# Solar robotic pool skimmer

**Who it's for**
- Owners of private pools who net leaves and insects by hand every day. They want a robot that floats on the pool, clears the surface by itself and lives largely on sunlight.
- We sell pool equipment through dealers, who also repair it.

**Volume, cost, supply**
- 20,000 a year, at a factory cost of €140 or less.
- We run moulding, machining, sheet-metal and assembly lines and a test tank. We buy from foundries, extruders, blow moulders, thermoformers, and rubber, wire, motor and electronics makers.

**Targets**
- At most 600 long, 520 wide and 210 mm high; 5 kg empty.
- Holds 3.5 litres and 1 kg of wet litter, and keeps it when the robot stops.
- Cruises at 0.2 m/s.
- Runs 8 hours on a charge without sun; full sun carries at least half the running load.
- The catch is emptied with one hand and no tools.
- Can be lifted and hung by its handle with the catch aboard.
- A dealer can change a drive or the battery with hand tools.

**In the pool**
- Treated water and strong sun, 5 to 50 °C; electrics sealed to IP68.
- Steers clear of walls. If it does touch, at up to 0.25 m/s, it must not scuff the liner.
- For pools with shallow ledges, the owner can make it touch ground 25 mm earlier, so that nothing vital scrapes.
- Bathers share the water: no supply above 24 V, and a 12 mm test finger must not reach anything that cuts or traps.
- Drives stop when it's lifted out.

**Must work with**
- Our 15 V, 1.2 A adapter, which has a 5.5 x 2.1 mm plug.
- A phone, over Bluetooth.

**Design reasoning**

## What the pool asks

I allow 4.5 kg for the robot. Hung by its handle with 1 kg of litter it pulls 5.5 × 9.81 = 54 N. Springs that push the catch out add about 10 N, so I design that load path for 70 N. A bow corner that meets a wall gets 120 N.

At 0.2 m/s the submerged front is about 0.029 m². With a drag coefficient of 1 the drag is ½ × 1,000 × 0.2² × 0.029 = 0.6 N.

## Two floats, with the catch between them

A single hull 520 wide with a 248 mm mouth has 136 mm left on each side. That is already two floats, joined by a floor and a transom that block the flow. I leave those out: two floats, a bridge above, and the basket in the tunnel between them.

Lifting the basket out upward needs a hatch of about 220 by 240 mm. At full width, panels of the same area would still fit in the 150 mm on each side of it, but the hatch would take away the middle of the bridge, which ties the floats together and has room for battery and boards. So the basket is a drawer that leaves through the bow, and the bridge above it carries one dry box.

The result is 468 wide over its rollers, 536 long and 183 high.

## Floating level, with the lip under water

Ahead of a bulkhead at y -128 each float is open to the water, which keeps her level. I estimate a draught of 81 mm at 4.0 kg, the sum of the pieces, and about 89 at 4.5 kg. At 81 the intake's lip lies 31 mm under the surface.

## Drawing litter in and keeping it

At cruising speed light litter is pushed aside by the bow wave, so a paddle in the mouth pulls the surface in. Its vanes reach 29 mm from the axis and turn at 141 rpm, so the tips move at 0.43 m/s and outrun the boat. It is soft TPE and bends over a twig with about 1 N. Its profile is constant, so it is extruded and cut to length, which spares a 211 mm mould; the cost aim decides that.

The motor stays on the hull, so no cable crosses the drawer. Gears of 24 and 13 teeth part and meet again as the drawer moves. They raise the motor's 0.025 N m to 0.046, against 0.04 rated at the paddle. The teeth run out to points, so that they find one another.

Behind the paddle stands a weir flap with a foam float. Flow lays it down; at rest it rises.

The basket is about 214 wide inside, 227 long behind the flap and 84 deep to its low tail: 4.1 litres. It is polypropylene with welded mesh.

## A drawer that also carries the boat

The grip at the bow is both drawer front and carrying handle, which saves a second handle and its reinforcement. The price is that the latch carries the whole boat.

The acetal hook's arm is 8 by 3.8 mm. With 70 N acting 3.55 mm above its middle it bears 13 MPa in bending and 2 in tension. The hook pulls on the foot of a glass-filled PBT grille, which is also the drawer's stop. Pressing the orange button 4 mm drops the hook 1.2 mm clear, and two springs of 5.2 N push the drawer out by 15 mm.

## Thrust without a shaft

Side paddle wheels would have 34 mm a side within the width limit, and would stand where the walls are. A propeller on a shaft is cheap, but hair winds round the shaft and works into its seal. I choose rim-driven thrusters: magnets round a tubular rotor, blades pointing inward, a 12 mm open centre and no shaft seal. They cost more, so I buy the motors frameless and sensorless, and build both thrusters alike.

Each gives an estimated 1 N at 1,700 rpm for 3.3 W. An ideal open propeller 33.6 mm across needs about 0.75 W for 1 N at rest. Together they give 2 N against 0.6 N of drag. Cruising needs less, so the controller then holds them at 1,100 rpm: (1,100 / 1,700)² = 0.42 N each at rest and about 0.33 at 0.2 m/s, or 0.66 together. They stand 316 mm apart and turn the boat by running against each other.

Alumina sleeves run in polyethylene rings, lubricated by water, with 0.25 mm of play a side, because the rings shrink in cold water.

## Sun, battery and one dry box

At full thrust the thrusters take 6.6 W, the paddle motor about 1.5 and the electronics the rest: 9 W. A 7.4 V, 10 Ah pack holds 74 Wh, or 8.2 hours, which cold or age would bring below 8. In cruise the slower thrusters need no more torque, so they take at most 6.6 × 1,100 / 1,700 = 4.3 W. That makes 6.7 W in all, and 11 hours.

Two laminates of 4.5 W lie on deck flanks that fall at 20 degrees. After tilt, heat and charger losses I expect about 6.8 W. More panel would exceed the need and add cost.

Battery and boards share one box, so there is one large seal: a 2 mm cord in a 1.5 mm groove, squeezed by a quarter at 19 screws. The box and its clear lid are plastic, so Bluetooth gets out. Eight outside leads plug into sealed M8 sockets in its walls. The thrusters' leads climb through tubes in the floats. The charge socket faces astern under a silicone cap.

## Walls, ledges and bathers

Two ultrasonic modules look ahead from z 115.5, above the water. A soft strip is the foremost point of the bow, and acetal rollers stand out at its corners. A roller's 5 mm pin is held above and below across 15.8 mm: 120 × 15.8 / 4 = 474 N mm, or 39 MPa. Two soft strips lie along each side, all four alike and 5 mm thick. With the stern pair alone, the hull's side at y -18 would stand 3 mm outside a wall that touches roller and strip; the fore pair keeps the wall 4 mm off it.

Four stainless bars with soft feet pull down 28 mm for shallow ledges and stay there by friction. Each thruster has guard bars at both ends, with gaps of 8.2 mm at most. Two electrodes reach 18 mm under the surface; when they read dry, the drives stop.

## Shells for 20,000 a year

Blow-moulded floats on a frame would need cheaper tools, but the drawer's guides, the gears and the latch all depend on the floats' spacing. At this volume one injection-moulded ABS hull pays for its tool and saves that fitting work. Its walls are 2.8 mm. Windows in the bridge let the mould form the drawer's guide lips without slides, and drain the bridge too. ABS also bonds well to the float lids. Float lids, deck and most housings are ABS as well; the UV-stabilised grade they need isn't in the parts list yet.

## Assembly and service

Lids are bonded into the floats first, then come rollers, paddle motor, bars, ejectors, electrodes and thrusters. The dry box is closed and leak tested on the bench. The deck's leads are plugged in before it is lowered and screwed from below with 14 screws. The drawer goes in last.

A thruster hangs on four screws, but its plug lies under the deck. The battery needs the deck off and the 19 lid screws out.

## Check against the brief

- **Size:** met with the bars up, 536 × 468 × 183 mm; missed with them down, at 183 + 27.8 = 210.8 mm high. Their travel must shrink from 28 to 27 mm.
- **Mass:** met, at the 4.5 kg allowance.
- **Capacity:** missed at rest. The basket has 4.1 litres, but only about 2.4 of them lie below the top of the shut flap. Reserve buoyancy with 1 kg aboard is to be tested: at 4.5 kg only about 7 mm of float stands clear, worth some 0.4 kg, so the water must bear most of the litter.
- **Keeping the catch:** missed at 4.5 kg. The shut flap reaches z 84.7, which is 4 mm above water at 4.0 kg but 4 below it at 4.5.
- **Cruising speed:** to be tested. At 1,100 rpm the estimated 0.66 N is only a tenth above the drag; full thrust, about 1.7 N at that speed, has ample margin, but takes 9 W.
- **8 hours without sun:** shown only for a new, warm pack, at 11 hours if 1,100 rpm holds the speed. Eight hours take 6.7 × 8 = 54 of its 74 Wh, so cold and age together may cost about a quarter; whether they cost more is to be tested. If they do, the pack must grow.
- **Half the load from sun:** to be tested, estimated at three quarters at full thrust and about all of it in cruise.
- **Emptying:** to be tested. It takes one button and one pull, but the floating robot may follow the hand.
- **Hanging by the handle:** not shown. The hook's 15 MPa is a quarter of acetal's yield, but its sharp corner, creep at 50 °C and the grille's foot, bent between screws 206 mm apart, are to be worked out; basket arms and screws are to be pull tested. A thumb that forces the release down while carrying lets the hull go.
- **Dealer service:** met for thrusters and battery, but slow. The paddle motor comes out only after its retainer and pressed-on pinion are pulled off, which is to be tested.
- **IP68:** to be tested on box, floats, motors, sensors and plugs. The room under the deck is wet by design.
- **5 to 50 °C:** missed for charging. The pack charges only up to 45 °C and runs about 10 K above the air in full sun, so charging pauses above roughly 35 °C. In air of 50 °C the pack reaches about 60, the usual limit for discharge, so running there is to be worked out too.
- **Treated water and strong sun:** not shown. Chlorine pits the 304 springs, which must become 316, and attacks acetal, so all acetal parts need a soak test or another plastic. Against the sun the ABS needs its UV-stabilised grade.
- **Walls:** steering clear is to be tested. Head-on only the soft strip touches, and alongside only rollers and side strips; whether the strips' black rubber marks a liner, and so needs another grade, is to be tested. The target is missed at an angle: between about 16 and 27 degrees a hard sensor brow touches before strip or roller. It is missed going astern too, as the hard stern has no strip.
- **Ledges:** met moving ahead, 27.8 mm below the keel; going astern, the thrusters lie behind the last bars and reach a ledge first.
- **24 V:** met, with 15 V from the adapter and panels rated at 14 V, which give about 19 V unloaded and cold.
- **Test finger:** met at the thrusters, with gaps of 8.2 mm. It reaches the paddle through the open mouth; whether that traps it, and so needs a guard, is to be tested, as are the gears.
- **Stop when lifted out:** to be tested with wet electrodes.
- **Adapter and phone:** the socket fits, met; the parts list names no Bluetooth radio yet, and its range is to be tested.
- **Cost:** not costed; quotes for 20,000 a year must show whether it keeps to €140. The cut paddle, the single dry box, like thrusters, modest panels and the shared grip serve it.

## To be done next

The model that follows has none of this yet; all seven hold up its release.

1. Undercut the hook and its keeper, so that the hanging weight locks the release until the drawer is pushed in. Depth and overtravel are to be worked out, and one-handed emptying tested.
2. Raise the flap's edge 24 mm, to 72 above the floor: 214 × 227 × 72 mm = 3.5 litres, and it clears the water at 4.5 kg. It needs more foam, and the flow must still lay it down.
3. Face the sensor brows with soft strips. Beside its sensor a brow's face is only 1.5 mm wide, so a broader brow and the strip's thickness are to be worked out, and the echo tested. The stern needs a strip too, clear of the charge socket.
4. Move the last bars astern of the thrusters; their mounting is to be worked out. Cut the travel of all four bars to 27 mm.
5. Time an aged pack in cruise at 5 °C.
6. Ask the buyer: may charging pause above 35 °C, or are dearer cells wanted that charge at 60?
7. Enter 316 springs, UV-stabilised ABS and a Bluetooth radio in the parts list, and soak test the acetal parts.

design.py (build123d, millimetres) builds the pieces and their assembly, and ends with product, the parts list, where each made piece names the folder of its shop programs. Part 1 of 3:

FILE: design.py
"""Solar robotic pool skimmer. x across, y astern, z up; the keels stand on z = 0."""
import functools
import math

from build123d import *


# ---- Shells
WALL, HULL_WALL, DRAFT, FINE_DRAFT = 2.5, 2.8, 1.0, 0.6
SEAM_Z = 96                                   # deck meets hull
HALF_WIDTH, CORNER_Y, BOW_SWEEP, NOSE_R = 225, -192, 20.7, 126
BOW_SLOPE = math.tan(math.radians(BOW_SWEEP))
NOSE_Y = CORNER_Y - HALF_WIDTH * BOW_SLOPE
STERN_Y, STERN_R = 269, 900
FLANK = [(HALF_WIDTH, CORNER_Y, 3), (HALF_WIDTH + 1, -18, 8), (164, 72, 72), (181, 137, 12), (202.5, 142, 3), (200, 259, 4)]
ROOF = [(-280, 178.4, 112.5, 38, 6.2), (-240, 179.8, 112, 28, 3.6), (-200, 181.2, 111, 15.5, 0.6), (-160, 181.8, 110, 14.5, 0.2),   # y, crown, edge, the spine's half width and camber
        (-120, 182.2, 109, 14.5, 0.2), (-40, 182.9, 107, 14.5, 0.2), (40, 183, 106.5, 14.5, 0.2), (120, 182.6, 106.5, 14.5, 0.2), (200, 179.4, 106.5, 14.5, 0.2), (280, 171, 106.5, 14.5, 0.2)]
FLANK_CAMBER, EDGE_BREAK = 1, 1.5
BARREL_X, BARREL_Z, BARREL_R, BARREL_Y, BARREL_TOE = 158, 83, 46, 140, 1.3
SHOULDER_LINE, LINE_W, LINE_DEEP = [(178.5, 134), (176, 264)], 1.4, 0.5
ARCH_Z, ARCH_SLOPE, ARCH_R, NOTCH_X = 169.3, 0.324, 100, 128.5
SKIRT_EDGE = [(180, SEAM_Z - 0.5), (168, 98), (147, 105.5), (NOTCH_X + 0.5, 110)]
SLOT_Y, SLOT_HALF, SLOT_NOSE_Y, SLOT_END_Y, GABLE_Z = -199, 75, -249, -223.5, 151
SLOT = [(0, SLOT_NOSE_Y, 100), (SLOT_HALF, SLOT_END_Y, 12), (SLOT_HALF, SLOT_Y, 12)]
PANEL = [(35.5, -159.5), (202.5, -153), (202.5, -38), (35.5, 43)]
PANEL_Z, PANEL_SLOPE, PANEL_T, PANEL_BEVEL = 170.6, 0.362, 2, 48
CELL_LINES_X, CELL_LINES_Y = (96, 161), (-110, -33)
LENS_W, LENS_L, LENS_R, LENS_Y, LENS_SEAT_Z, LENS_T = 23, 138, 10, 1, 180.4, 2.3
EYE_Y, EYE_D, EYE_SEAT_Z = 143, 7.5, 180
RELEASE_Y, RELEASE_W, RELEASE_L, RELEASE_Z, RELEASE_STOP_Z, RELEASE_TRAVEL = -159.5, 20.5, 40, 182.2, 171, 4
POWER_Y, POWER_W, POWER_L, POWER_Z, POWER_TILT, POWER_STOP_Z, POWER_TRAVEL = 229, 21.5, 49, 177.4, 6, 168, 2.2
KEY_POST_X, KEY_POST_D, KEY_LIFT = 17.5, 5.6, 0.3           # each button rides on two posts, whose screws keep it while the deck is off
SONAR_X, SONAR_Y, SONAR_Z, SONAR_W, SONAR_H, SONAR_DEEP, SONAR_PITCH, SONAR_D = 156, -224, 115.5, 30, 13, 18, 16, 10
CAP_X, CAP_W, CAP_Z, CAP_T = 206, 15, 102.5, 1.2
BOW_STRIP_HALF, BOW_STRIP_H, BOW_STRIP_Z, BOW_STRIP_DROP, BOW_STRIP_T, BOW_PEGS = 40, 9.5, 152, 6.5, 1.4, (-34, 0, 34)
SIDE_STRIP_L, SIDE_STRIP_H, SIDE_STRIP_T, SIDE_STRIP_Z, SIDE_STRIPS_Y = 106, 9, 5, 82, (200.5, -76)   # the fore pair keeps a wall off the hull's side at y -18

# ---- Floats and bridge
MOUTH_X, FLOAT_NOSE_X, FLOAT_HEEL_Y = 124, 206, -159.5
BILGE = [(127, 0), (207, 7.5), (210, 22), (226, 60)]
KNUCKLE_Z, KNUCKLE_LEAN = 14.5, 14
RUN_Y, POD_Y, POD_Z = 156, 183, 65                        # the keel ends ahead of the thruster
# Ahead of its bulkhead each float is open to the water, so that she floats level at a draught of 81, with the intake's lip 31 under water
BULKHEAD_Y, BULKHEAD_T, FLOOD_HOLE, FLOOD_D = -128, 1.5, (162, -158), 10
LID_T, LID_LIP, TONGUE_H, TONGUE_T, LID_GAP = 2.2, 1.2, 6, 1.6, 0.15
FLOAT_VENT, VENT_HOLE, VENT_D, VENT_T = (175, -10), 3, 12.7, 0.3
TUNNEL_X, TUNNEL_Z, BRIDGE_Y, BEAM_Y = 122.5, 127, -177, -151
BRIDGE_Z = TUNNEL_Z + HULL_WALL
LIP_X, LIP_Z, LIP_RUN = 116, 123.5, 12
LIPS = [(-172, -112, 5), (-66, -26, 3.5), (10, 50, 3.5), (84, 124, 3.5)]   # from, to, and the drop of the ramp that leads onto each
ROLLER_X, ROLLER_Y, ROLLER_Z, ROLLER_D, ROLLER_H, ROLLER_CROWN = 215, -181.5, 56.5, 38, 13, 1.2
ROLLER_PIN, ROLLER_PIN_Z, ROLLER_PIN_L, ROLLER_BOSS = 5, 48, 50, 10   # the pin drops in through the float's lid, and the deck keeps it
WELLS = [(190, -110), (194, -28), (187, 246)]             # deck screws through the floats
CUPS = [(96, -168), (96, -50), (96, 90), (96, 245)]       # deck screws through the bridge
CUP_Z, DRAIN_Y, DRAIN_D = 134, 20, 6                      # the drain takes the place of the sprue
BAR_X, BARS_Y, BAR_D, BAR_TRAVEL, GUIDE_Z, GUIDE_H, GUIDE_SCREW_X = 125, (-148, 55), 5, 28, 5, 20, 142
GUIDE_T, BUSH_Z, BUSH_H, BUSH_D, BUSH_SQUEEZE = 3.5, 11.5, 6, 7.2, 0.2
BAR_HEAD_D, BAR_HEAD_T, FOOT_H, FOOT_TAB = 7.4, 1.8, 3.5, 12.5
POT_X, POT_Y, POT_Z, POT_W, ELECTRODE_PITCH = -62, 188, 121.8, 12, 38   # the electrodes' heads and terminals are potted in a trough of the bridge
CABLE_FORKS, LANYARD_HOLE = [(80, -110), (80, 30)], (12, 261)

# ---- Thread-forming screws 2.9 and 2.2
PILOT, CLEAR, BOSS, SMALL_PILOT, SMALL_CLEAR, SMALL_BOSS, PC_PILOT = 2.3, 3.4, 6.2, 1.75, 2.6, 4.8, 1.85

# ---- Thrusters
THRUSTER_X, THRUSTER_Y, THRUSTER_Z = BARREL_X, 222, 32
BORE, ROTOR_HALF, BLADES, BLADE_PITCH = 33.6, 16, 4, 54
JOURNAL_ID, JOURNAL_D, JOURNAL_L = 37, 41, 7              # ceramic sleeves
MAGNET_ID, MAGNET_OD, MAGNET_HALF, WATER_GAP = 38.2, 43, 5, 1.2
STATOR_OD, STATOR_HALF, DUCT_HALF, DUCT_WALL, LUG_R = 58, 7, 12, 2, 33.3
BEARING_OD, BEARING_PRESS, BEARING_PLAY, END_PLAY, BEARING_END, BEARING_KEY = 45.4, 0.08, 0.25, 0.45, 18, 4   # the play lets the ring shrink in cold water
TAB_SCREW_X, TAB_SCREW_Y, LEAD_Y, BOND = 11, 30, 9.5, 0.05
SPIGOT_PLAY, CRUSH_RIBS, CRUSH_D, CRUSH = 0.25, 6, 1.2, 0.04
GUARD_W, GUARD_H, GUARD_PITCH = 1.9, 4, 10

# ---- Drawer
BASKET_X, BASKET_WALL, BASKET_Z, BASKET_TOP, BASKET_END, FLANGE_X = 110, 2.2, 34, 126.2, 152, 121.8
FLANGE_Z = BASKET_TOP - WALL
TAIL_Z, TAIL_RUN, NOTCH_HALF, NOTCH_Z = 120, 20, 22, 115.5        # the low tail finds the tunnel, and its notch passes under the latch
DAM = [(-142, 40), (-108, 47.5), (-85, 47.5), (-84, BASKET_Z)]    # underside of the intake ramp
ARM_X, ARM_SCREWS_Y, GRIP_END_Y, SHUT_OFF, GRIP_GAP = 103, (-203, -217), -196.6, 3.2, 1.6
ARM_RIBS = [(108.4, 3.2, 110.2), (98, 2, 113.6)]          # x, thickness and lower edge: each arm is a channel
GRIP_BELLY = [(0, 146, 30), (45, 133.5), (68, 125), (96, 110, 20), (113, 105, 5), (122, 127)]
GRIP_BEVEL_Z, GRIP_BEVEL = 123, 30
OVERTRAVEL = 0.5                                          # from latched until the grille's foot meets the bridge
GRILLE_Y, KEEPER_Y, KEEPER_END_Y, GRILLE_PEG_Y, GRILLE_PEG_D = -196.3, -185, BRIDGE_Y - OVERTRAVEL, -186, 3
GRILLE_RIBS = (0, 36, 61, 78)
DRAWER_TRAVEL = 380
PADDLE_Y, PADDLE_Z, PADDLE_R, PADDLE_L, SHAFT_AF = -118, 86, 29, 211, 4
VANES, VANE_ROOT, VANE_TIP, PADDLE_HUB = 4, 2, 1.2, 9
MODULE, PRESSURE_ANGLE, WHEEL_TEETH, PINION_TEETH, GEAR_X, GEAR_W, SLEEVE_D = 2, 25, 24, 13, 111.5, 7, 9   # coarse, since the latch sets the centres
DEDENDUM, SHROUD_R, SHROUD_T = 1.55 * MODULE, 28, 1.6
PINION_X, PINION_W = GEAR_X - 0.5, GEAR_W + 1             # the pinion is the wider, for the drawer's side play
PINION_Z, CENTRES, WEB_T = 107, MODULE * (WHEEL_TEETH + PINION_TEETH) / 2 + 0.15, 2.4
MESH_ANGLE = math.degrees(math.asin((PINION_Z - PADDLE_Z) / CENTRES))
PINION_Y = PADDLE_Y + CENTRES * math.cos(math.radians(MESH_ANGLE))
CAN_X, CAN_D, CAN_FLOOR, CAN_NOSE, CAN_EAR, CAN_SCREW, SEAL_D, SEAL_T = 124.6, 20.4, 2.4, 13, 33, 15, 9, 3
MOTOR_D, MOTOR_L, MOTOR_END_D, MOTOR_END_L, MOTOR_HOLES, MOTOR_SHAFT, MOTOR_FLAT = 16, 34, 12, 2, 11, 3, 1
CAP_COLLAR = 4
CAN_L = CAN_FLOOR + MOTOR_L + CAP_COLLAR - 0.2            # the cap's collar meets the motor before its flange meets the can
FLAP_Y, FLAP_Z, FLAP_H, FLAP_HALF, FLAP_LEAN, FLAP_SWING, FLAP_STOP_X = -78, 49, 36, 105.8, 8, 80, 92
PANE, PANE_BAR, PANES, PANE_Y, PANE_Z, PANE_H, MESH_T, FLOOR_RIB = 27, 5, 6, 46, 72, 54, 0.3, 5
EJECTOR_X, EJECTOR_Y, EJECTOR_Z, POP, EJECTOR_SPRING_L, EJECTOR_EAR, PLUNGER_D = 101, BASKET_END + 1.5, 115, 15, 24, 11.5, 5   # they press beside the basket's side walls
STEM_Y, STEM_T, STEM_HALF, HOOK_HALF, LATCH_SCREW_Y = -170, 3.6, 8, 4, -147
LATCH_Z = RELEASE_STOP_Z - 1.5

# ---- Dry box
BOX_X, BOX_Y0, BOX_Y1, BOX_Z, BOX_TOP, BOX_WALL, BOX_FLANGE = 39.5, -127, 249, BRIDGE_Z + 0.4, 154, 2.2, 4.5
BOX_Y, BOX_L, FLOOR_Z = (BOX_Y0 + BOX_Y1) / 2, BOX_Y1 - BOX_Y0, BOX_Z + BOX_WALL
LID_SCREW_OUT, LID_SCREWS_Y, STERN_SCREW_X = 6.5, [-117.5 + 51 * k for k in range(8)], 21
POST_X, POSTS_Y, RIB_T = 49, (-92, 61, 224.5), 1.3
CORD, GROOVE_W, GROOVE_DEEP, RIM_T = 2, 2.7, 1.5, 3.2     # O-ring groove for a 2 mm cord
RING_CORD, RING_SEAT_D, RING_SEAT_DEEP = 1, 10.8, 0.8     # seats of O-rings 8 x 1 under the flanges of socket and switch
SHOULDER_Z, RIDGE_X, RIDGE_Z, RIDGE_Y0, RIDGE_Y1 = 161, 14, 173, -72, 166
ENTRY_Z, ENTRIES_Y, BOX_VENT_Y = 141.6, (122.5, 152.5, 173.5, 203.5), 185
NECK_D, NECK_FLAT, NECK_L, PLUG_D, PLUG_L, PLUG_WAY = 10, 4.5, 5, 10, 28, 12   # M8 connectors on M10 x 0.75 necks; a plug passes every hole on its lead's way
COUPLING_D, COUPLING_PITCH = 8, 1                         # their coupling thread, M8 x 1 to IEC 61076-2-104
PACK_W, PACK_L, PACK_H, PACK_Y, PAD_T = 72, 87, 22.5, -79, 6
CRADLE_H, CRADLE_T, CRADLE_RUN, CRADLE_RIBS = 15, 1.8, 6.7, (6, 16, 25)
BOARD_W, BOARD_L, BOARD_T, BOARD_R, BOARD_Y, BOARD_Z = 70, 136, 1.6, 2, 42, 138
BOARD_HOLES = [(x, y) for x in (-31, 31) for y in (-64, 0, 64)]
LIGHT_W, LIGHT_L, LIGHT_Y, LIGHT_Z, LIGHT_HOLES = 20, 220, 46, 163, (-106, 32, 106)
BUTTON_TIP_Z, SWITCH_TRAVEL = SHOULDER_Z + 6.5, 1.5
SWITCH_TIP_Z = BUTTON_TIP_Z - POWER_TRAVEL + SWITCH_TRAVEL   # the button has idle travel, so that it never holds the switch down
CABLE_D, TAIL_D = 3.2, 2.4                                # round leads outside the box, and the sockets' tails in it
LOOP_L, LOOP_R = 44, 5                                    # slack in the light board's lead

tan = lambda degrees: math.tan(math.radians(degrees))
bow_y = lambda x: NOSE_Y + abs(x) * BOW_SLOPE
arch_z = lambda x: ARCH_Z - abs(x) * ARCH_SLOPE
both_sides = lambda spots: [(side * x, y) for side in (1, -1) for x, y in spots]
ACROSS = Plane.YZ                                          # sketches in (y, z), drawn out along x
ALONG = Plane.XZ                                           # sketches in (x, z), drawn out along -y


def outline(corners, inset=0.0, plane=Plane.XY):
    """A closed line through corners (u, v) or (u, v, radius), moved in by inset."""
    spots = [Vector(c[0], c[1]) for c in corners]
    hand = math.copysign(1, sum(a.cross(b).Z for a, b in zip(spots, spots[1:] + spots[:1])))
    bends = []
    for k, corner in enumerate(corners):
        a, b = (spots[k] - spots[k - 1]).normalized(), (spots[(k + 1) % len(spots)] - spots[k]).normalized()
        tip = spots[k] + Vector(-a.Y - b.Y, a.X + b.X) * (hand * inset / (1 + a.dot(b)))
        turn = math.atan2(a.cross(b).Z, a.dot(b))
        r = max(corner[2] - inset * math.copysign(1, turn * hand), 0.3) if len(corner) > 2 and corner[2] else 0
        run = r * math.tan(abs(turn) / 2)
        bends.append((tip - a * run, tip + (b - a).normalized() * (r / math.cos(turn / 2) - r), tip + b * run) if r else (tip,))
    bends, edges = [[plane.from_local_coords(p) for p in bend] for bend in bends], []
    for bend, after in zip(bends, bends[1:] + bends[:1]):
        if len(bend) == 3:
            edges.append(Edge.make_three_point_arc(*bend))
        if (after[0] - bend[-1]).length > 1e-6:
            edges.append(Edge.make_line(bend[-1], after[0]))
    return Wire(edges)


def prism(corners, start, end, draft=0.0, inset=0.0, plane=Plane.XY):
    """The outline drawn out from start to end along the plane's normal, narrowing by the draft on its way."""
    first = outline(corners, inset, plane.offset(start))
    if not draft:
        return Solid.extrude(Face(first), plane.z_dir * (end - start))
    return skin(first, outline(corners, inset + abs(end - start) * tan(draft), plane.offset(end)))


def skin(*wires):
    """A solid of flats and cones between outlines that have the same corners."""
    faces = [Face(wires[0]), Face(wires[-1])]
    for lower, upper in zip(wires, wires[1:]):
        for a, b in zip(lower.edges(), upper.edges()):
            if a.geom_type == GeomType.LINE:
                faces.append(Face(Wire.make_polygon([a @ 0, a @ 1, b @ 1, b @ 0])))
            else:
                faces += Shell.make_loft([Wire([a]), Wire([b])], ruled=True).faces()
    return Solid(Shell(faces)).fix()


def peg(d, start, end, draft=0.0, at=(0, 0), plane=Plane.XY):
    """A round pin or boss, d across at start."""
    base = Plane(plane.from_local_coords((*at, start)), x_dir=plane.x_dir, z_dir=plane.z_dir * math.copysign(1, end - start))
    length = abs(end - start)
    return Solid.make_cone(d / 2, d / 2 - length * tan(draft), length, base) if draft else Solid.make_cylinder(d / 2, length, base)


def pilot(mouth, end, at=(0, 0)):
    """The cored hole for a thread-forming screw 2.9."""
    return peg(PILOT, mouth, end, FINE_DRAFT, at)


def rect(w, h, r=0.0, at=(0, 0)):
    return [(at[0] + i * w / 2, at[1] + j * h / 2, r) for i, j in ((1, -1), (1, 1), (-1, 1), (-1, -1))]


def block(x0, x1, y0, y1, z0, z1):
    return Solid.make_box(abs(x1 - x0), abs(y1 - y0), abs(z1 - z0), Plane((min(x0, x1), min(y0, y1), min(z0, z1))))


def symmetric(half):
    """The corners of the right half, then their mirror images on the way back."""
    return list(half) + [(-c[0], *c[1:]) for c in reversed(half) if c[0]]


def paired(*solids):
    return [*solids, *(s.mirror(Plane.YZ) for s in solids)]


def clipped(solids, body):
    """What lies of these solids inside the body."""
    return (Compound(solids) & body).solids()


def turned(profile):
    """A solid of revolution about z from corners (r, z)."""
    return Solid.revolve(Face(outline(profile, plane=Plane.XZ)), 360, Axis.Z)


def behind(plane, inset=0.0):
    """All that lies behind the plane, by inset or more."""
    return prism(rect(2000, 2000), -inset, -1000, plane=plane)


# ================================================================ Deck
PLAN = symmetric([(0, NOSE_Y, NOSE_R), *FLANK, (0, STERN_Y, STERN_R)])
PANEL_PLANE = Plane((PANEL[0][0], 0, PANEL_Z), x_dir=(1, 0, -PANEL_SLOPE), z_dir=(PANEL_SLOPE, 0, 1))
on_panel = lambda x: (x - PANEL[0][0]) * math.hypot(1, PANEL_SLOPE)
PANEL_OUTLINE = [(on_panel(x), y) for x, y in PANEL]
FRAMES_Y = (110, 180)
FRAME_PLANE = Plane((58, 0, 157), x_dir=(0, 1, 0), z_dir=(1, 0, -PANEL_SLOPE))
PANEL_LEAD = (62, 10)                                      # the leads leave the laminate's back
BARREL_PLANE = Plane((BARREL_X, BARREL_Y, BARREL_Z), x_dir=(1, tan(BARREL_TOE), 0), z_dir=(tan(BARREL_TOE), -1, 0))
CAP_PLANE = Plane((CAP_X, bow_y(CAP_X) + 0.4, 0), x_dir=(1, BOW_SLOPE, 0), z_dir=(BOW_SLOPE, -1, 0))
SONAR_EAR_Y, SONAR_EAR_Z = SONAR_Y + SONAR_DEEP + 6, SONAR_Z + 5.3
SOCKET_NOTCH = symmetric([(MOUTH_X + 3.2, SEAM_Z - 0.5), (MOUTH_X + 1.3, BRIDGE_Z + 0.3, 2), (20.5, BRIDGE_Z + 0.3), (19, ENTRY_Z + 12, 8)])


@functools.cache
def roof(inset):
    """All under the deck's top: a narrow spine between two cambered flanks."""
    sections = []
    for y, crown, edge, spine, camber in ROOF:
        crease, rim = Vector(spine, y, crown - camber - 1.05 * inset), Vector(HALF_WIDTH, y, edge - 1.05 * inset)
        swell, rim, crown = (crease + rim) / 2 + Vector(0, 0, FLANK_CAMBER * (ROOF[-1][3] / spine) ** 2), rim + (rim - crease) * 0.04, crown - 1.05 * inset
        foot, flip = Vector(rim.X, y, 60), lambda v: Vector(-v.X, v.Y, v.Z)
        sections.append(Wire([Edge.make_three_point_arc(flip(crease), (0, y, crown), crease), Edge.make_three_point_arc(crease, swell, rim),
                              *(Edge.make_line(a, b) for a, b in ((rim, foot), (foot, flip(foot)), (flip(foot), flip(rim)))),
                              Edge.make_three_point_arc(flip(rim), flip(swell), flip(crease))]))
    return Solid.make_loft(sections)


def brow(solid):
    """The edges at which the deck's top ends."""
    top = [f for f in solid.faces() if f.geom_type == GeomType.BSPLINE and f.area > 5000]
    edges = [e for f in top for e in f.edges()]
    return [e for e in edges if sum(e.is_same(other) for other in edges) == 1]


def barrel(inset):
    return peg(2 * (BARREL_R - inset), -200, 60, plane=BARREL_PLANE)


def arch(inset=0.0):
    """The opening in the bow through which the drawer leaves, in (x, z)."""
    return symmetric([(NOTCH_X + 2.8, SEAM_Z - 20), (NOTCH_X, arch_z(NOTCH_X) - inset, 1), (0, ARCH_Z - inset, ARCH_R)])


def bow_cutout():
    """What the deck's bow leaves open underneath."""
    eyebrows = prism(symmetric([(SKIRT_EDGE[0][0], SEAM_Z - 10), *SKIRT_EDGE]), 186, 300, plane=ALONG)
    gable = prism([(-176, GABLE_Z), (SLOT_Y - 4, GABLE_Z), (SLOT_Y - 7, GABLE_Z + 40), (-176, GABLE_Z + 40)], -SLOT_HALF - 10, SLOT_HALF + 10, plane=ACROSS)
    return eyebrows.fuse(prism(arch(), 178, 300, plane=ALONG).cut(gable))


@functools.cache
def deck_body(inset):
    """The deck's outside as one solid; with an inset, the room inside it."""
    with BuildPart() as body:
        add(prism(PLAN, SEAM_Z - inset, 200, 1.5, inset - inset * tan(1.5)))
        add(roof(inset), mode=Mode.INTERSECT)
        if not inset:
            chamfer(brow(body.part), EDGE_BREAK)
        add(paired(block(BARREL_X + 14, 240, 104, 290, BARREL_Z + 3, 200).cut(barrel(inset))), mode=Mode.SUBTRACT)
        add(prism(symmetric(SLOT), 120, 200, -1.5, 1.1 - inset), mode=Mode.SUBTRACT)
        if not inset:
            fillet([e for e in brow(body.part) if abs(e.center().X) < SLOT_HALF + 2 and SLOT_NOSE_Y < e.center().Y < 0], EDGE_BREAK)
        # Panel recesses with bevelled sides
        upright = (PANEL_T + 0.55 * inset) * (PANEL_SLOPE + 0.03)
        seat = [outline(PANEL_OUTLINE, -0.8 * inset - 0.35 - spread, PANEL_PLANE.offset(z))
                for z, spread in ((-PANEL_T - inset, 0), (-0.45 * inset, upright), (16, upright + (16 + 0.45 * inset) * tan(PANEL_BEVEL)))]
        add(paired(skin(*seat) & block(ROOF[-1][3] + 4, HALF_WIDTH - 8 + inset, SLOT_Y + 12, 100, 0, 200)), mode=Mode.SUBTRACT)
        # Seats of the status lens and the daylight window
        add(prism(rect(LENS_W, LENS_L, LENS_R, (0, LENS_Y)), LENS_SEAT_Z - inset, 190, -3, -0.5 - 0.8 * inset), mode=Mode.SUBTRACT)
        add(peg(EYE_D + 0.2 + 1.6 * inset, EYE_SEAT_Z - inset, 190, -3, (0, EYE_Y)), mode=Mode.SUBTRACT)
    return body.part.solid()


def sonar_hood():
    """The brow round a pair of transducers, flaring back into the bow."""
    face = outline(rect(SONAR_W + 3.6, SONAR_H + 3.6, 8, (SONAR_X, SONAR_Z)), plane=ALONG.offset(-SONAR_Y - 0.3))
    root = outline(rect(SONAR_W + 10, 27, 11, (SONAR_X, SONAR_Z - 2.5)), plane=ALONG.offset(-SONAR_Y - 18))
    return Solid.make_loft([face, root], ruled=True).cut(prism(PLAN, SEAM_Z - 5, 200, 1.5, 1.5))


DECK_BOSSES = [(at, z) for spots, z in ((WELLS, SEAM_Z), (CUPS, CUP_Z), ([(SONAR_X, SONAR_EAR_Y)], SONAR_EAR_Z + WALL)) for at in both_sides(spots)]
POWER_TOP = Plane((0, 0, POWER_Z - POWER_STOP_Z), z_dir=(0, tan(POWER_TILT), 1))
BUTTON_WELLS = [(rect(RELEASE_W, RELEASE_L, 3, (0, RELEASE_Y)), RELEASE_STOP_Z), (rect(POWER_W, POWER_L, 3, (0, POWER_Y)), POWER_STOP_Z)]


def sonar_bore():
    return prism(rect(SONAR_W, SONAR_H, 6.2, (SONAR_X, SONAR_Z)), -SONAR_Y - SONAR_DEEP, -SONAR_Y + 6, -FINE_DRAFT, -0.1, ALONG)


def stern_cutout():
    """Room for the bridge's end, and for the fingers that take the socket's cap."""
    return prism(SOCKET_NOTCH, -STERN_Y - 60, -STERN_Y + 12, plane=ALONG)


def shoulder_line():
    """The fine groove at which the deck's top turns into the round shoulder."""
    (x0, y0), (x1, y1) = SHOULDER_LINE
    strip = prism([(x0 - LINE_W / 2, y0), (x0 + LINE_W / 2, y0), (x1 + LINE_W / 2, y1), (x1 - LINE_W / 2, y1)], 115, 135, -DRAFT)
    return strip.cut(roof(LINE_DEEP))


def make_deck():
    with BuildPart() as room:
        add(deck_body(WALL))
        # Collars of the buttons, and the cheeks of the bow's opening
        inside = [prism(corners, z, 190, -DRAFT, -2.2) for corners, z in BUTTON_WELLS]
        inside += paired(prism(rect(1.5, 44, at=(NOTCH_X + 2, -208)), SKIRT_EDGE[-1][1] + 0.5, 150, -FINE_DRAFT))
        # Screw bosses, frames, and the posts that keep the rollers' pins
        inside += paired(peg(4, ROLLER_PIN_Z + ROLLER_PIN_L + 0.6, 120, -DRAFT, (ROLLER_X, ROLLER_Y)))
        inside += [peg(BOSS - 0.4, z, z + 32, -FINE_DRAFT, at).cut(pilot(z, z + 32, at)) for at, z in DECK_BOSSES]
        inside += paired(*(prism([(y - 0.6, 0), (y + 0.6, 0), (y + 0.9, 22), (y - 0.9, 22)], -10, 112, plane=FRAME_PLANE) & prism(rect(100, 600, at=(110, 0)), 100, 200, -2) for y in FRAMES_Y))
        add(inside, mode=Mode.SUBTRACT)
    with BuildPart() as deck:
        add(deck_body(0))
        add(room.part, mode=Mode.SUBTRACT)
        add([bow_cutout(), stern_cutout()], mode=Mode.SUBTRACT)
        # The gable at the back of the handle slot, and the sensors' brows
        gable = prism([(SLOT_Y + 1, GABLE_Z), (SLOT_Y - 2.2, GABLE_Z), (SLOT_Y - 0.6, ARCH_Z + 4), (SLOT_Y + 1, ARCH_Z + 4)], -60, 60, plane=ACROSS)
        add([gable & prism(arch(-3), 180, 220, plane=ALONG), *paired(sonar_hood())])
        openings = paired(sonar_bore(), prism(rect(CAP_W + 0.3, 40, 7, (0, CAP_Z + 20 - 0.15)), -CAP_T, 5, plane=CAP_PLANE), peg(PLUG_WAY, PANEL_Z - 30, PANEL_Z, at=PANEL_LEAD), shoulder_line())
        openings += [prism(corners, z, end, draft, -play) for corners, z in BUTTON_WELLS for end, draft, play in ((190, DRAFT, 0.35), (z + 1, 45, 1.15))]
        openings += [prism(rect(LENS_W - 7, LENS_L - 7, LENS_R - 3.5, (0, LENS_Y)), 170, 190), peg(EYE_D - 3, 170, 190, at=(0, EYE_Y))]
        add(openings, mode=Mode.SUBTRACT)
    return deck.part


def solar_panel():
    with BuildPart() as panel:
        add(prism(PANEL_OUTLINE, -PANEL_T, 0))
        # Gaps between the cells
        add([block(on_panel(x) - 0.3, on_panel(x) + 0.3, -200, 100, -0.2, 1) for x in CELL_LINES_X], mode=Mode.SUBTRACT)
        add([block(-10, 200, y - 0.3, y + 0.3, -0.2, 1) for y in CELL_LINES_Y], mode=Mode.SUBTRACT)
    return panel.part


def make_port_solar_panel():
    return solar_panel()


def make_starboard_solar_panel():
    with BuildPart() as panel:
        add(mirror(solar_panel(), Plane.YZ, mode=Mode.PRIVATE))
    return panel.part


def make_status_lens():
    with BuildPart() as lens:
        with BuildSketch():
            RectangleRounded(LENS_W, LENS_L, LENS_R)
        extrude(amount=LENS_T, taper=2)
        fillet(lens.edges().group_by(Axis.Z)[-1], 0.8)
    return lens.part


def make_daylight_window():
    with BuildPart() as window:
        with BuildSketch():
            Circle(EYE_D / 2)
        extrude(amount=2, taper=2)
        fillet(window.edges().group_by(Axis.Z)[-1], 0.5)
    return window.part


def make_corner_cap():
    """Flat, so that it serves both corners."""
    with BuildPart() as cap:
        add(prism([(-CAP_W / 2, 0, 6.9), (CAP_W / 2, 0, 6.9), (CAP_W / 2, 12.6, 0.6), (-CAP_W / 2, 17.2, 0.6)], -CAP_T / 2, CAP_T / 2))
    return cap.part


def button(w, length, top):
    """A hollow key with a flange that bears under its collar at z = 0, and two eyes for its posts; top is the plane of its face."""
    with BuildPart() as key:
        add(prism(rect(w, length, 3), 0, 20, DRAFT) & behind(top))
        fillet(key.faces().sort_by(Axis.Z)[-1].edges(), 0.8)
        add([prism(rect(w + 4, length + 4, 5), -1.8, 0), prism(rect(2 * KEY_POST_X + 10, 10, 4.5), -1.8, 0)])
        add(paired(peg(KEY_POST_D + 0.6, -1.8, 0, at=(KEY_POST_X, 0))), mode=Mode.SUBTRACT)
        add(prism(rect(w, length, 3), -1.8, 20, DRAFT, 1.7) & behind(top, 2), mode=Mode.SUBTRACT)
    return key.part


def make_release_button():
    rise, seat = RELEASE_Z - RELEASE_STOP_Z, LATCH_Z + 2.6 - RELEASE_STOP_Z
    with BuildPart() as key:
        add(button(RELEASE_W, RELEASE_L, Plane.XY.offset(rise)))
        with Locations((0, LATCH_SCREW_Y - RELEASE_Y), (0, STEM_Y - RELEASE_Y)):
            add(peg(BOSS - 0.6, seat, rise - 1, -DRAFT))
            add(pilot(seat, rise - 1.8), mode=Mode.SUBTRACT)
    return key.part


def make_power_button():
    tip = BUTTON_TIP_Z - POWER_STOP_Z
    with BuildPart() as key:
        add(button(POWER_W, POWER_L, POWER_TOP))
        # A cross seats the spring and bears on the switch's plunger; only its arm athwart stops on the bezel, so that the key may rock
        arms = [prism(rect(*size), tip - drop, 20, -FINE_DRAFT) & behind(POWER_TOP, 1) for size, drop in (((POWER_W - 2, 1.1), 2.5), ((1.1, POWER_W - 2), 1.9))]
        relief = turned([(0, tip), (2.6, tip), (2.7, tip - 2.5), (6.1, tip - 2.5), (6.3, tip + 3), (15, tip + 3), (15, tip - 4), (0, tip - 4)])
        add([arm.cut(relief) for arm in arms])
        add(peg(8.6, tip - 1.9, 20, -FINE_DRAFT).cut(peg(6.4, tip - 1.9, 20, FINE_DRAFT)) & behind(POWER_TOP, 1))
    return key.part


def make_sensor_holder():
    """Its face is z = 0; the ear behind it is screwed up to the deck."""
    under, screw = SONAR_EAR_Z - SONAR_Z, SONAR_Y - SONAR_EAR_Y
    with BuildPart() as holder:
        add(prism(rect(SONAR_W, SONAR_H, 6.2), -SONAR_DEEP, 0, FINE_DRAFT))
        add(prism(rect(SONAR_W, SONAR_H, 6.2), -SONAR_DEEP, -2.4, FINE_DRAFT, 1.2), mode=Mode.SUBTRACT)
        # Ear
        ear = prism([(under - 0.06, -SONAR_DEEP), (under + 0.06, screw - 5), (under + WALL, screw - 5), (under + WALL, 2.5 - SONAR_DEEP), (under + 0.6, 2.5 - SONAR_DEEP), (under + 0.6, -SONAR_DEEP)], -6, 6, plane=ACROSS)
        add(ear & prism(rect(10, 30), 3 - SONAR_DEEP, screw - 6, DRAFT))
        add(peg(CLEAR, -20, -under + 1, at=(0, screw), plane=ALONG), mode=Mode.SUBTRACT)
        with GridLocations(SONAR_PITCH, 0, 2, 1):
            Cylinder(SONAR_D / 2 + 0.1, 6, mode=Mode.SUBTRACT)
    return holder.part


# ================================================================ Hull
FLOAT_PLAN = [(MOUTH_X, FLOAT_HEEL_Y, 2), (FLOAT_NOSE_X, bow_y(FLOAT_NOSE_X), 4), *FLANK, (MOUTH_X, STERN_Y - 10 * MOUTH_X / FLANK[-1][0], 2)]
LID_Z = SEAM_Z - LID_T
LEAD_TUBE = (THRUSTER_X, THRUSTER_Y - LEAD_Y)
TAB_SCREWS = [(THRUSTER_X + i * TAB_SCREW_X, THRUSTER_Y + j * TAB_SCREW_Y) for i in (1, -1) for j in (1, -1)]
EJECTOR_SCREWS = [(EJECTOR_X + i * EJECTOR_EAR, BASKET_END + 20) for i in (1, -1)]
ELECTRODES = [(POT_X, POT_Y + i * ELECTRODE_PITCH / 2) for i in (-1, 1)]
POT_PLAN = rect(POT_W, ELECTRODE_PITCH + POT_W, POT_W / 2 - 0.5, (POT_X, POT_Y))
CAN_SCREWS = [(CAN_X + CAN_EAR, PINION_Y + i * CAN_SCREW) for i in (1, -1)]
GUIDE_SEAT_Z = GUIDE_Z + GUIDE_T
BAR_GROOVE_Z, BAR_GROOVE_D, BAR_GROOVE_W = FOOT_H + GUIDE_H + BAR_TRAVEL, 4, 0.8      # DIN 6799 4
BAR_L = BAR_GROOVE_Z + BAR_GROOVE_W + 1.5
POST_Z = BOX_TOP - WALL


@functools.cache
def float_body(inset):
    """The port float as one solid; with an inset, the room inside it."""
    heel, nose = Vector(MOUTH_X, FLOAT_HEEL_Y + 1.6, KNUCKLE_Z), Vector(FLOAT_NOSE_X, bow_y(FLOAT_NOSE_X) + 1.5, KNUCKLE_Z + 7.5)
    down = Vector(heel.Y - nose.Y, nose.X - heel.X, 0).normalized() * tan(KNUCKLE_LEAN) - Vector(0, 0, 1)
    with BuildPart() as body:
        add(prism(FLOAT_PLAN, SEAM_Z + inset, -5, DRAFT, inset - inset * tan(DRAFT)))
        add(prism([(100, 0), BILGE[0], *((x, z, 4) for x, z in BILGE[1:]), (228, 120), (100, 120)], -300, 300, 0, inset, ALONG), mode=Mode.INTERSECT)
        add(prism([(-260, -12), (RUN_Y - 12, -12), (POD_Y, POD_Z, 8), (300, POD_Z), (300, 120), (-260, 120)], 100, 240, 0, inset, ACROSS), mode=Mode.INTERSECT)
        add(behind(Plane(heel, z_dir=down.cross(nose - heel)), inset), mode=Mode.INTERSECT)
        under_shoulder = prism([(BARREL_X + 12.5, -12), (240, -12), (240, BARREL_Z - 6), (BARREL_X + 14, BARREL_Z - 6)], -290, -85, 0, -inset, ALONG)
        add(under_shoulder.cut(barrel(inset)), mode=Mode.SUBTRACT)
        # Screw wells, the thruster lead's tube and the pockets of the bar guides
        add([peg(9 + 1.6 * inset, LID_Z - WALL + 1.2 * inset, -5, -DRAFT, at) for at in WELLS], mode=Mode.SUBTRACT)
        add(peg(PLUG_WAY + 1.6 * inset, SEAM_Z + 5, POD_Z - 5, -DRAFT, LEAD_TUBE), mode=Mode.SUBTRACT)
        add([prism(rect(40, 12, 2, (GUIDE_SCREW_X - 14, y)), GUIDE_SEAT_Z + inset, -5, -DRAFT, -inset - 0.2) for y in BARS_Y], mode=Mode.SUBTRACT)
        add([prism(rect(30, 10.4, 5.1, (BAR_X - 9.8, y)), GUIDE_Z + BAR_L + inset, 0, -FINE_DRAFT, -inset - 0.1) for y in BARS_Y], mode=Mode.SUBTRACT)
    return body.part.solid()


TUNNEL = symmetric([(TUNNEL_X + 0.4, SEAM_Z - 4), (TUNNEL_X, TUNNEL_Z, 1)])
STEM_SLOT = symmetric([(STEM_HALF + 0.3, STEM_Y + STEM_T / 2 + 0.15), (STEM_HALF + 0.3, STEM_Y - STEM_T / 2 - 0.15), (HOOK_HALF + 0.4, STEM_Y - STEM_T / 2 - 0.15), (HOOK_HALF + 0.4, BRIDGE_Y - 3)])
CAN_PLANE = Plane((CAN_X, PINION_Y, PINION_Z), x_dir=(0, 1, 0), z_dir=(1, 0, 0))
SIDE_STRIP_PLANES = [Plane((x0 + (y - y0) * slope - (SEAM_Z - SIDE_STRIP_Z) * tan(DRAFT), y, SIDE_STRIP_Z), x_dir=(slope, 1, 0), z_dir=(1, -slope, -tan(DRAFT)))
                     for (x0, y0, _), (x1, y1, _), y in ((*FLANK[-2:], SIDE_STRIPS_Y[0]), (*FLANK[:2], SIDE_STRIPS_Y[1])) for slope in [(x1 - x0) / (y1 - y0)]]


def under_lip(start, end, drop, lower=0.0):
    """What lies under a lip's top, which begins with a ramp."""
    top = [(start - 2, LIP_Z - drop), (start, LIP_Z - drop), (start + LIP_RUN, LIP_Z), (end + 2, LIP_Z), (end + 2, 110), (start - 2, 110)]
    return prism([(y, z - lower) for y, z in top], LIP_X - 4, TUNNEL_X + 4, plane=ACROSS)


def lip(start, end, drop):
    return (under_lip(start, end, drop) & block(LIP_X, TUNNEL_X + 1, start, end, 110, LIP_Z)).cut(under_lip(start, end, drop, WALL))


def lip_windows():
    """Openings in the bridge through which the drawer's lips are moulded; they drain it too."""
    def window(start, end, drop):
        rims = [outline([(LIP_X - grow, start - grow), (TUNNEL_X + out, start - grow), (TUNNEL_X + out, end + grow), (LIP_X - grow, end + grow)], plane=Plane.XY.offset(z))
                for z, grow, out in ((LIP_Z - 6, 0.2, 0.25), (BRIDGE_Z + 3, 1.1, 0.5))]
        return skin(*rims).cut(under_lip(start, end, drop))
    return paired(*(window(*span) for span in LIPS))


def roller_window():
    mouth = prism(rect(ROLLER_D + 1.4, ROLLER_H + 4, 1, (ROLLER_Y, ROLLER_Z + ROLLER_H / 2 + 1)), ROLLER_X - ROLLER_D, 270, -FINE_DRAFT, 0.3, ACROSS)
    return mouth & prism(rect(160, ROLLER_D + 3, ROLLER_D / 2 + 1.5, (ROLLER_X + 79.2 - ROLLER_D / 2, ROLLER_Y)), 40, 90)


def can_seat():
    """Spot face and pilot hole for the paddle motor's can."""
    return [prism(rect(22, 21), 0, 140, plane=CAN_PLANE), peg(CAN_NOSE + 0.15, -3, 0, plane=CAN_PLANE)]


def pot_room(inset=0.0):
    """The trough for the electrodes; with a negative inset, what it takes up under the bridge."""
    return prism(POT_PLAN, POT_Z + inset, BRIDGE_Z - (1 if inset else 0), -3, inset)


def make_hull():
    with BuildPart() as room:
        add(float_body(HULL_WALL))
        # The bulkhead, and blind bosses that keep the float tight
        inside = [prism(rect(2 * HALF_WIDTH + 10, BULKHEAD_T, at=(0, BULKHEAD_Y)), LID_Z, 0, -FINE_DRAFT), peg(ROLLER_BOSS, ROLLER_Z - 0.2, 0, -FINE_DRAFT, (ROLLER_X, ROLLER_Y))]
        inside += [peg(BOSS, POD_Z + 10.5, POD_Z, -DRAFT, at) for at in TAB_SCREWS]
        inside += [peg(BOSS, GUIDE_SEAT_Z + 10.5, GUIDE_SEAT_Z, -DRAFT, (GUIDE_SCREW_X, y)) for y in BARS_Y]
        add(inside, mode=Mode.SUBTRACT)
    with BuildPart() as port:
        add(float_body(0))
        add(room.part, mode=Mode.SUBTRACT)
        add([prism(FLOAT_PLAN, LID_Z, SEAM_Z + 5, 0, LID_LIP), roller_window()], mode=Mode.SUBTRACT)
        # The roller pin's seat, with a hole under it for a drift
        with Locations((ROLLER_X, ROLLER_Y)):
            add([peg(ROLLER_PIN + 0.3, ROLLER_Z, ROLLER_PIN_Z, FINE_DRAFT), peg(3, ROLLER_PIN_Z, ROLLER_PIN_Z - WALL), peg(ROLLER_BOSS - 2 * WALL, ROLLER_PIN_Z - WALL, 25, -FINE_DRAFT)], mode=Mode.SUBTRACT)
        add([peg(FLOOD_D, 0, 20, at=FLOOD_HOLE),
             *(peg(CLEAR, LID_Z - 5, LID_Z, at=at) for at in WELLS), *(pilot(POD_Z, POD_Z + 8.5, at) for at in TAB_SCREWS),
             *(pilot(GUIDE_SEAT_Z, GUIDE_SEAT_Z + 8.5, (GUIDE_SCREW_X, y)) for y in BARS_Y)], mode=Mode.SUBTRACT)
    # The bridge between the floats
    with BuildPart() as bridge:
        add(prism(symmetric([(MOUTH_X + LID_LIP - 0.05, SEAM_Z - 4), (MOUTH_X + 0.75, BRIDGE_Z, 3)]), -STERN_Y, -BRIDGE_Y + 5, plane=ALONG))
        add(prism(TUNNEL, -300, 300, plane=ALONG), mode=Mode.SUBTRACT)
        add(prism(PLAN, SEAM_Z - 5, 140, 1.5, 0.2), mode=Mode.INTERSECT)
        add(prism([(FLOAT_HEEL_Y + 3.2, 80), (FLOAT_HEEL_Y + 3, SEAM_Z), (BRIDGE_Y - 0.6, SEAM_Z), (BRIDGE_Y + 0.3, 140), (300, 140), (300, SEAM_Z), (258, SEAM_Z), (257.8, 80)], -140, 140, plane=ACROSS), mode=Mode.INTERSECT)
        # Lips for the drawer
        add(paired(*(lip(*span) for span in LIPS)))
        add(lip_windows(), mode=Mode.SUBTRACT)
        # Cups for the deck's screws, posts for the dry box and the release spring, bosses, the latch's guide, cable forks and stiffeners
        add([*(peg(12.6, CUP_Z, TUNNEL_Z + 1, -3, at) for at in both_sides(CUPS)),
             *(peg(BOSS, POST_Z, TUNNEL_Z + 1, -FINE_DRAFT, at) for at in both_sides([(POST_X, y) for y in POSTS_Y])),
             *(peg(BOSS, TUNNEL_Z + 10, TUNNEL_Z + 1, -DRAFT, at) for at in both_sides(EJECTOR_SCREWS)),
             peg(7.2, LATCH_Z - RELEASE_TRAVEL, TUNNEL_Z + 1, -FINE_DRAFT, (0, RELEASE_Y)),
             prism(rect(2 * STEM_HALF + 4.4, STEM_T + 4.4, 1, (0, STEM_Y)), BRIDGE_Z + 7, TUNNEL_Z + 1, -DRAFT),
             *(prism(rect(1.4, 8, at=(x + i * 5.5, y)), BRIDGE_Z + 7, TUNNEL_Z + 1, -DRAFT) for x, y in both_sides(CABLE_FORKS) for i in (1, -1)),
             *(prism(rect(1.3, 254, at=(i * 60, BEAM_Y + 127)), BRIDGE_Z + 6, TUNNEL_Z + 1, -DRAFT) for i in (1, -1))])
        # The release button's posts, the ribs that hold the ejectors down in their troughs, and the electrodes' trough
        key_top = RELEASE_STOP_Z + KEY_LIFT
        add([*paired(peg(KEY_POST_D, key_top, TUNNEL_Z + 1, -FINE_DRAFT, (KEY_POST_X, RELEASE_Y)),
                     prism(rect(1.7, TROUGH_L - 1, at=(EJECTOR_X, EJECTOR_Y + WALL + TROUGH_L / 2)), TUNNEL_Z + 1, EJECTOR_Z + COLLAR_D / 2 + 0.35, DRAFT)), pot_room(-HULL_WALL)])
        add([*paired(pilot(key_top, key_top - 7.5, (KEY_POST_X, RELEASE_Y)), peg(3, key_top - 9.5, TUNNEL_Z, -FINE_DRAFT, (KEY_POST_X, RELEASE_Y))), pot_room(),
             *(peg(5.5, POT_Z - HULL_WALL, POT_Z, at=at) for at in ELECTRODES), peg(2, TUNNEL_Z, BRIDGE_Z, at=LANYARD_HOLE)], mode=Mode.SUBTRACT)
        # A beam behind the latch bears the release spring and the finger
        reach = CUPS[0][0]
        add(prism(rect(2 * reach, 1.3, at=(0, BEAM_Y)), BRIDGE_Z + 18, TUNNEL_Z + 1, -FINE_DRAFT) & prism(symmetric([(reach + 1, TUNNEL_Z), (reach + 1, BRIDGE_Z + 4), (reach / 2, BRIDGE_Z + 18)]), 0, 200, plane=ALONG))
        add([*(peg(8, CUP_Z - WALL, TUNNEL_Z, -3, at) for at in both_sides(CUPS)),
             *(pilot(POST_Z, POST_Z - 9, at) for at in both_sides([(POST_X, y) for y in POSTS_Y])),
             *(peg(3.2, POST_Z - 11, TUNNEL_Z, -FINE_DRAFT, at) for at in both_sides([(POST_X, y) for y in POSTS_Y])),
             *(pilot(TUNNEL_Z, TUNNEL_Z + 8.2, at) for at in both_sides(EJECTOR_SCREWS)),
             peg(3.8, LATCH_Z - RELEASE_TRAVEL - 2, TUNNEL_Z, -FINE_DRAFT, (0, RELEASE_Y)),
             prism(STEM_SLOT, TUNNEL_Z, BRIDGE_Z + 8, -FINE_DRAFT)], mode=Mode.SUBTRACT)
        add([peg(CLEAR, TUNNEL_Z, CUP_Z, at=at) for at in both_sides(CUPS)] + can_seat() + [peg(DRAIN_D, TUNNEL_Z, BRIDGE_Z, at=(0, DRAIN_Y))], mode=Mode.SUBTRACT)
    with BuildPart() as hull:
        add([*paired(port.part.solid()), bridge.part.solid()])
    return hull.part


def lid_tongue(way):
    """The lid's tapered tongue in the room abaft the bulkhead (1) or ahead of it (-1)."""
    side = rect(600, 600, at=(0, BULKHEAD_Y + way * (300 + BULKHEAD_T / 2)))
    room = lambda inset, draft: prism(FLOAT_PLAN, LID_Z, LID_Z - TONGUE_H, draft, HULL_WALL + inset) & prism(side, LID_Z, LID_Z - TONGUE_H, draft, inset)
    return room(LID_GAP, 4).cut(room(LID_GAP + TONGUE_T, -FINE_DRAFT))


ROLLER_TOP = ROLLER_Z + ROLLER_H + ROLLER_CROWN + 0.5


def roller_pin_way():
    return peg(ROLLER_PIN + 0.15, ROLLER_TOP, SEAM_Z, -FINE_DRAFT, (ROLLER_X, ROLLER_Y))


def float_lid():
    """Bonded on the float's ledge, and by its tongues to walls, bulkhead and lead tube."""
    with BuildPart() as lid:
        add([prism(FLOAT_PLAN, LID_Z, SEAM_Z, 0, LID_LIP + LID_GAP), lid_tongue(1), lid_tongue(-1)])
        add(peg(PLUG_WAY + 9, LID_Z, LID_Z - TONGUE_H, FINE_DRAFT, LEAD_TUBE).cut(peg(PLUG_WAY + 5.1, LID_Z, LID_Z - TONGUE_H, -4, LEAD_TUBE)))
        rib = prism(FLOAT_PLAN, SEAM_Z, SEAM_Z + 3, 0, WALL + 0.6).cut(prism(FLOAT_PLAN, SEAM_Z, SEAM_Z + 3, 0, WALL + 2))
        add(rib & block(MOUTH_X + 44, 240, ROLLER_Y + 12, 125, SEAM_Z, 120))
        screen = [(x, FLOAT_HEEL_Y + (bow_y(FLOAT_NOSE_X) - FLOAT_HEEL_Y) * (x - MOUTH_X) / (FLOAT_NOSE_X - MOUTH_X) + aft) for x, aft in ((128, 1.8), (186, 1.8), (186, 3.8), (128, 3.8))]
        add(prism(screen, SEAM_Z, SKIRT_EDGE[-1][1], FINE_DRAFT))
        add(peg(ROLLER_BOSS, ROLLER_TOP, LID_Z, -FINE_DRAFT, (ROLLER_X, ROLLER_Y)))
        # A web and two gussets lead a knock on the roller from its boss to the tongue
        add(prism(rect(3, 6, at=(ROLLER_X + ROLLER_BOSS / 2, ROLLER_Y)), LID_Z, LID_Z - TONGUE_H, DRAFT))
        foot, inboard, aft = ROLLER_TOP + 2, 36.5, BULKHEAD_Y - BULKHEAD_T - ROLLER_Y
        cone = Pos(ROLLER_X, ROLLER_Y) * turned([(0, foot), (ROLLER_BOSS / 2 + 1, foot), (30, LID_Z - TONGUE_H + 1), (60, LID_Z - TONGUE_H + 1), (60, LID_Z), (0, LID_Z)])
        add([prism(rect(*size, at=(ROLLER_X + dx, ROLLER_Y + dy)), foot, LID_Z, -FINE_DRAFT) & cone for size, dx, dy in (((inboard, 1.2), -inboard / 2, 0), ((1.2, aft), 0, aft / 2))])
        # Ways for the roller's pin, the thruster's plug and the deck's screws, and an air hole for each room
        add([roller_pin_way(), peg(PLUG_WAY, LID_Z, SEAM_Z, at=LEAD_TUBE), *(peg(CLEAR, LID_Z, SEAM_Z, at=at) for at in WELLS),
             *(peg(VENT_HOLE, LID_Z, SEAM_Z, at=at) for at in (FLOAT_VENT, FLOOD_HOLE))], mode=Mode.SUBTRACT)
    return lid.part


def make_port_float_lid():
    """Two blind bosses carry the paddle motor's can."""
    with BuildPart() as lid:
        add([float_lid(), *(peg(BOSS, PINION_Z - WALL, SEAM_Z, -DRAFT, at) for at in CAN_SCREWS)])
        add([pilot(PINION_Z - WALL, SEAM_Z + 0.3, at) for at in CAN_SCREWS], mode=Mode.SUBTRACT)
    return lid.part


def make_starboard_float_lid():
    with BuildPart() as lid:
        add(mirror(float_lid(), Plane.YZ, mode=Mode.PRIVATE))
    return lid.part


def make_guide_roller():
    r, web, bore, hub, top = ROLLER_D / 2, ROLLER_H / 2, ROLLER_PIN / 2 + 0.15, ROLLER_PIN / 2 + 2, ROLLER_H + ROLLER_CROWN
    with BuildPart() as roller:
        add(turned([(bore, 0), (hub, 0), (hub + 0.1, web - 1), (r - 2, web - 1), (r - 1.9, 0), (r - 0.1, 0, 0.8), (r, web), (r - 0.1, ROLLER_H, 0.8), (r - 1.8, ROLLER_H), (r - 1.9, web + 1),
                    (r - 3.3, web + 1), (r - 3.4, top, 0.5), (r - 5, top), (r - 5.1, web + 1), (hub + 0.1, web + 1), (hub, top), (bore + 0.5, top), (bore, top - 0.5)]))
    return roller.part


def make_side_strip():
    with BuildPart() as strip:
        with BuildSketch():
            SlotOverall(SIDE_STRIP_L, SIDE_STRIP_H)
        extrude(amount=SIDE_STRIP_T, taper=3)
        fillet(strip.edges().group_by(Axis.Z)[-1], 1.5)
    return strip.part


def bush_window():
    """Takes the friction bush from outboard, where the hull then shuts it in."""
    width = BUSH_D + 0.7
    return prism(rect(60, width, width / 2 - 0.05, (30 - width / 2, 0)), BUSH_Z - 0.1, BUSH_Z + BUSH_H + 0.1)

def make_bar_guide():
    """A sleeve for the grounding bar, on a foot that is screwed into a pocket of the keel."""
    reach = GUIDE_SCREW_X - BAR_X
    with BuildPart() as guide:
        add(prism([(-6, -6, 5.9), (reach + 5.8, -6, 2), (reach + 5.8, 6, 2), (-6, 6, 5.9)], 0, GUIDE_T, DRAFT))
        add(peg(10.6, GUIDE_T, GUIDE_H, FINE_DRAFT))
        add([peg(BAR_D + 0.5, 0, BUSH_Z, FINE_DRAFT), peg(BAR_D + 0.3, BUSH_Z + BUSH_H, GUIDE_H), peg(CLEAR, 0, GUIDE_T, at=(reach, 0))], mode=Mode.SUBTRACT)
        add(bush_window(), mode=Mode.SUBTRACT)
    return guide.part


def make_friction_bush():
    """Stretched over the bar, which it holds with about 12 N."""
    with BuildPart() as bush:
        add(turned([(BAR_D / 2 - BUSH_SQUEEZE, 0, 0.4), (BUSH_D / 2, 0, 0.4), (BUSH_D / 2, BUSH_H, 0.4), (BAR_D / 2 - BUSH_SQUEEZE, BUSH_H, 0.4)]))
    return bush.part


def make_grounding_bar():
    """Its head, at z = 0, carries the foot; a clip at its top ends its travel."""
    r = BAR_D / 2
    with BuildPart() as bar:
        add(turned([(0, 0), (BAR_HEAD_D / 2, 0, 0.5), (BAR_HEAD_D / 2, BAR_HEAD_T), (r, BAR_HEAD_T), (r, BAR_L - 0.5), (r - 0.3, BAR_L), (0, BAR_L)]))
        add(turned(rect(2, BAR_GROOVE_W, at=(BAR_GROOVE_D / 2 + 1, BAR_GROOVE_Z + BAR_GROOVE_W / 2))), mode=Mode.SUBTRACT)
    return bar.part


def make_bar_foot():
    """Moulded over the bar's head."""
    r = BAR_HEAD_D / 2 + 1.6
    with BuildPart() as foot:
        add(turned([(0, -1.3), (r - 0.1, -1.3, 1.2), (r, FOOT_H), (0, FOOT_H)]))
        add(prism(rect(FOOT_TAB, 9, 3, (-FOOT_TAB / 2, 0)), FOOT_H, 0.7, 2))
        add(make_grounding_bar(), mode=Mode.SUBTRACT)
    return foot.part


# ================================================================ Rim-driven thrusters; z is the axis, y is up
LUGS = [(LUG_R * math.cos(math.radians(a)), LUG_R * math.sin(math.radians(a))) for a in (45, 135, 225, 315)]
BLADE_SECTIONS = [(6, 6), (11, 12), (18, 21)]              # radius, chord
BLADE_T, ROTOR_PARTING = 1.6, -MAGNET_HALF - 1
TAB_Y = POD_Z - THRUSTER_Z
DUCT_MOUTH = STATOR_OD / 2 + BOND + (STATOR_HALF + DUCT_HALF) * tan(FINE_DRAFT)
BEARING_TAPER = tan(0.8)                                   # ring and seat have the same taper, and tighten as the ring meets its shoulder
blade_angle = lambda r: math.atan(BLADE_PITCH / (2 * math.pi * r))


def make_thruster_rotor():
    """Four blades stand inward from the rim and leave the centre open; the sleeves stand proud of its ends."""
    r, seat, sleeve, lean = BORE / 2, MAGNET_ID / 2 - BOND / 2, JOURNAL_ID / 2 - BOND / 2, tan(FINE_DRAFT)
    step, end = ROTOR_HALF - JOURNAL_L, ROTOR_HALF - 0.3
    spigot = [(sleeve, step), (sleeve - 6 * lean, end - 0.4), (sleeve - 0.4, end), (r + end * lean, end)]
    sections = [outline(rect(chord, BLADE_T, BLADE_T / 2 - 0.05), plane=ACROSS.offset(x)).rotate(Axis.X, math.degrees(blade_angle(x))) for x, chord in BLADE_SECTIONS]
    blade = Solid.make_loft(sections) & peg(BORE + 1.6, -20, 20)
    with BuildPart() as rotor:
        add(turned([(r, 0), *((x, -z) for x, z in reversed(spigot)), (seat, -step), (seat, -MAGNET_HALF - 2), (MAGNET_OD / 2, -MAGNET_HALF - 2),
                    (MAGNET_OD / 2, -MAGNET_HALF), (seat, -MAGNET_HALF), (seat - (step + MAGNET_HALF) * lean, step), *spigot]))
        with PolarLocations(0, BLADES):
            add(blade)
    return rotor.part


def make_thruster_duct():
    r, lean = STATOR_OD / 2 + BOND, tan(FINE_DRAFT)
    with BuildPart() as duct:
        add(peg(2 * (r + DUCT_WALL), -DUCT_HALF, DUCT_HALF, -FINE_DRAFT))
        with PolarLocations(LUG_R, len(LUGS), 45):
            add(prism([(-4, -2.9), (2.9, -2.9, 2.8), (2.9, 2.9, 2.8), (-4, 2.9)], -DUCT_HALF, DUCT_HALF, -FINE_DRAFT))
        # The stator's seat and shoulder, the pilots, and a notch for the lead
        add(turned([(0, -DUCT_HALF), (DUCT_MOUTH, -DUCT_HALF), (DUCT_MOUTH - 3 * lean, -STATOR_HALF - 2), (r - 2.5, -STATOR_HALF - 2), (r - 2.5, -STATOR_HALF), (r, -STATOR_HALF), (DUCT_MOUTH, DUCT_HALF), (0, DUCT_HALF)]), mode=Mode.SUBTRACT)
        add([pilot(end * DUCT_HALF, 0, at) for at in LUGS for end in (1, -1)] + [prism(rect(5, 10, at=(0, r)), STATOR_HALF, DUCT_HALF, -3)], mode=Mode.SUBTRACT)
    return duct.part
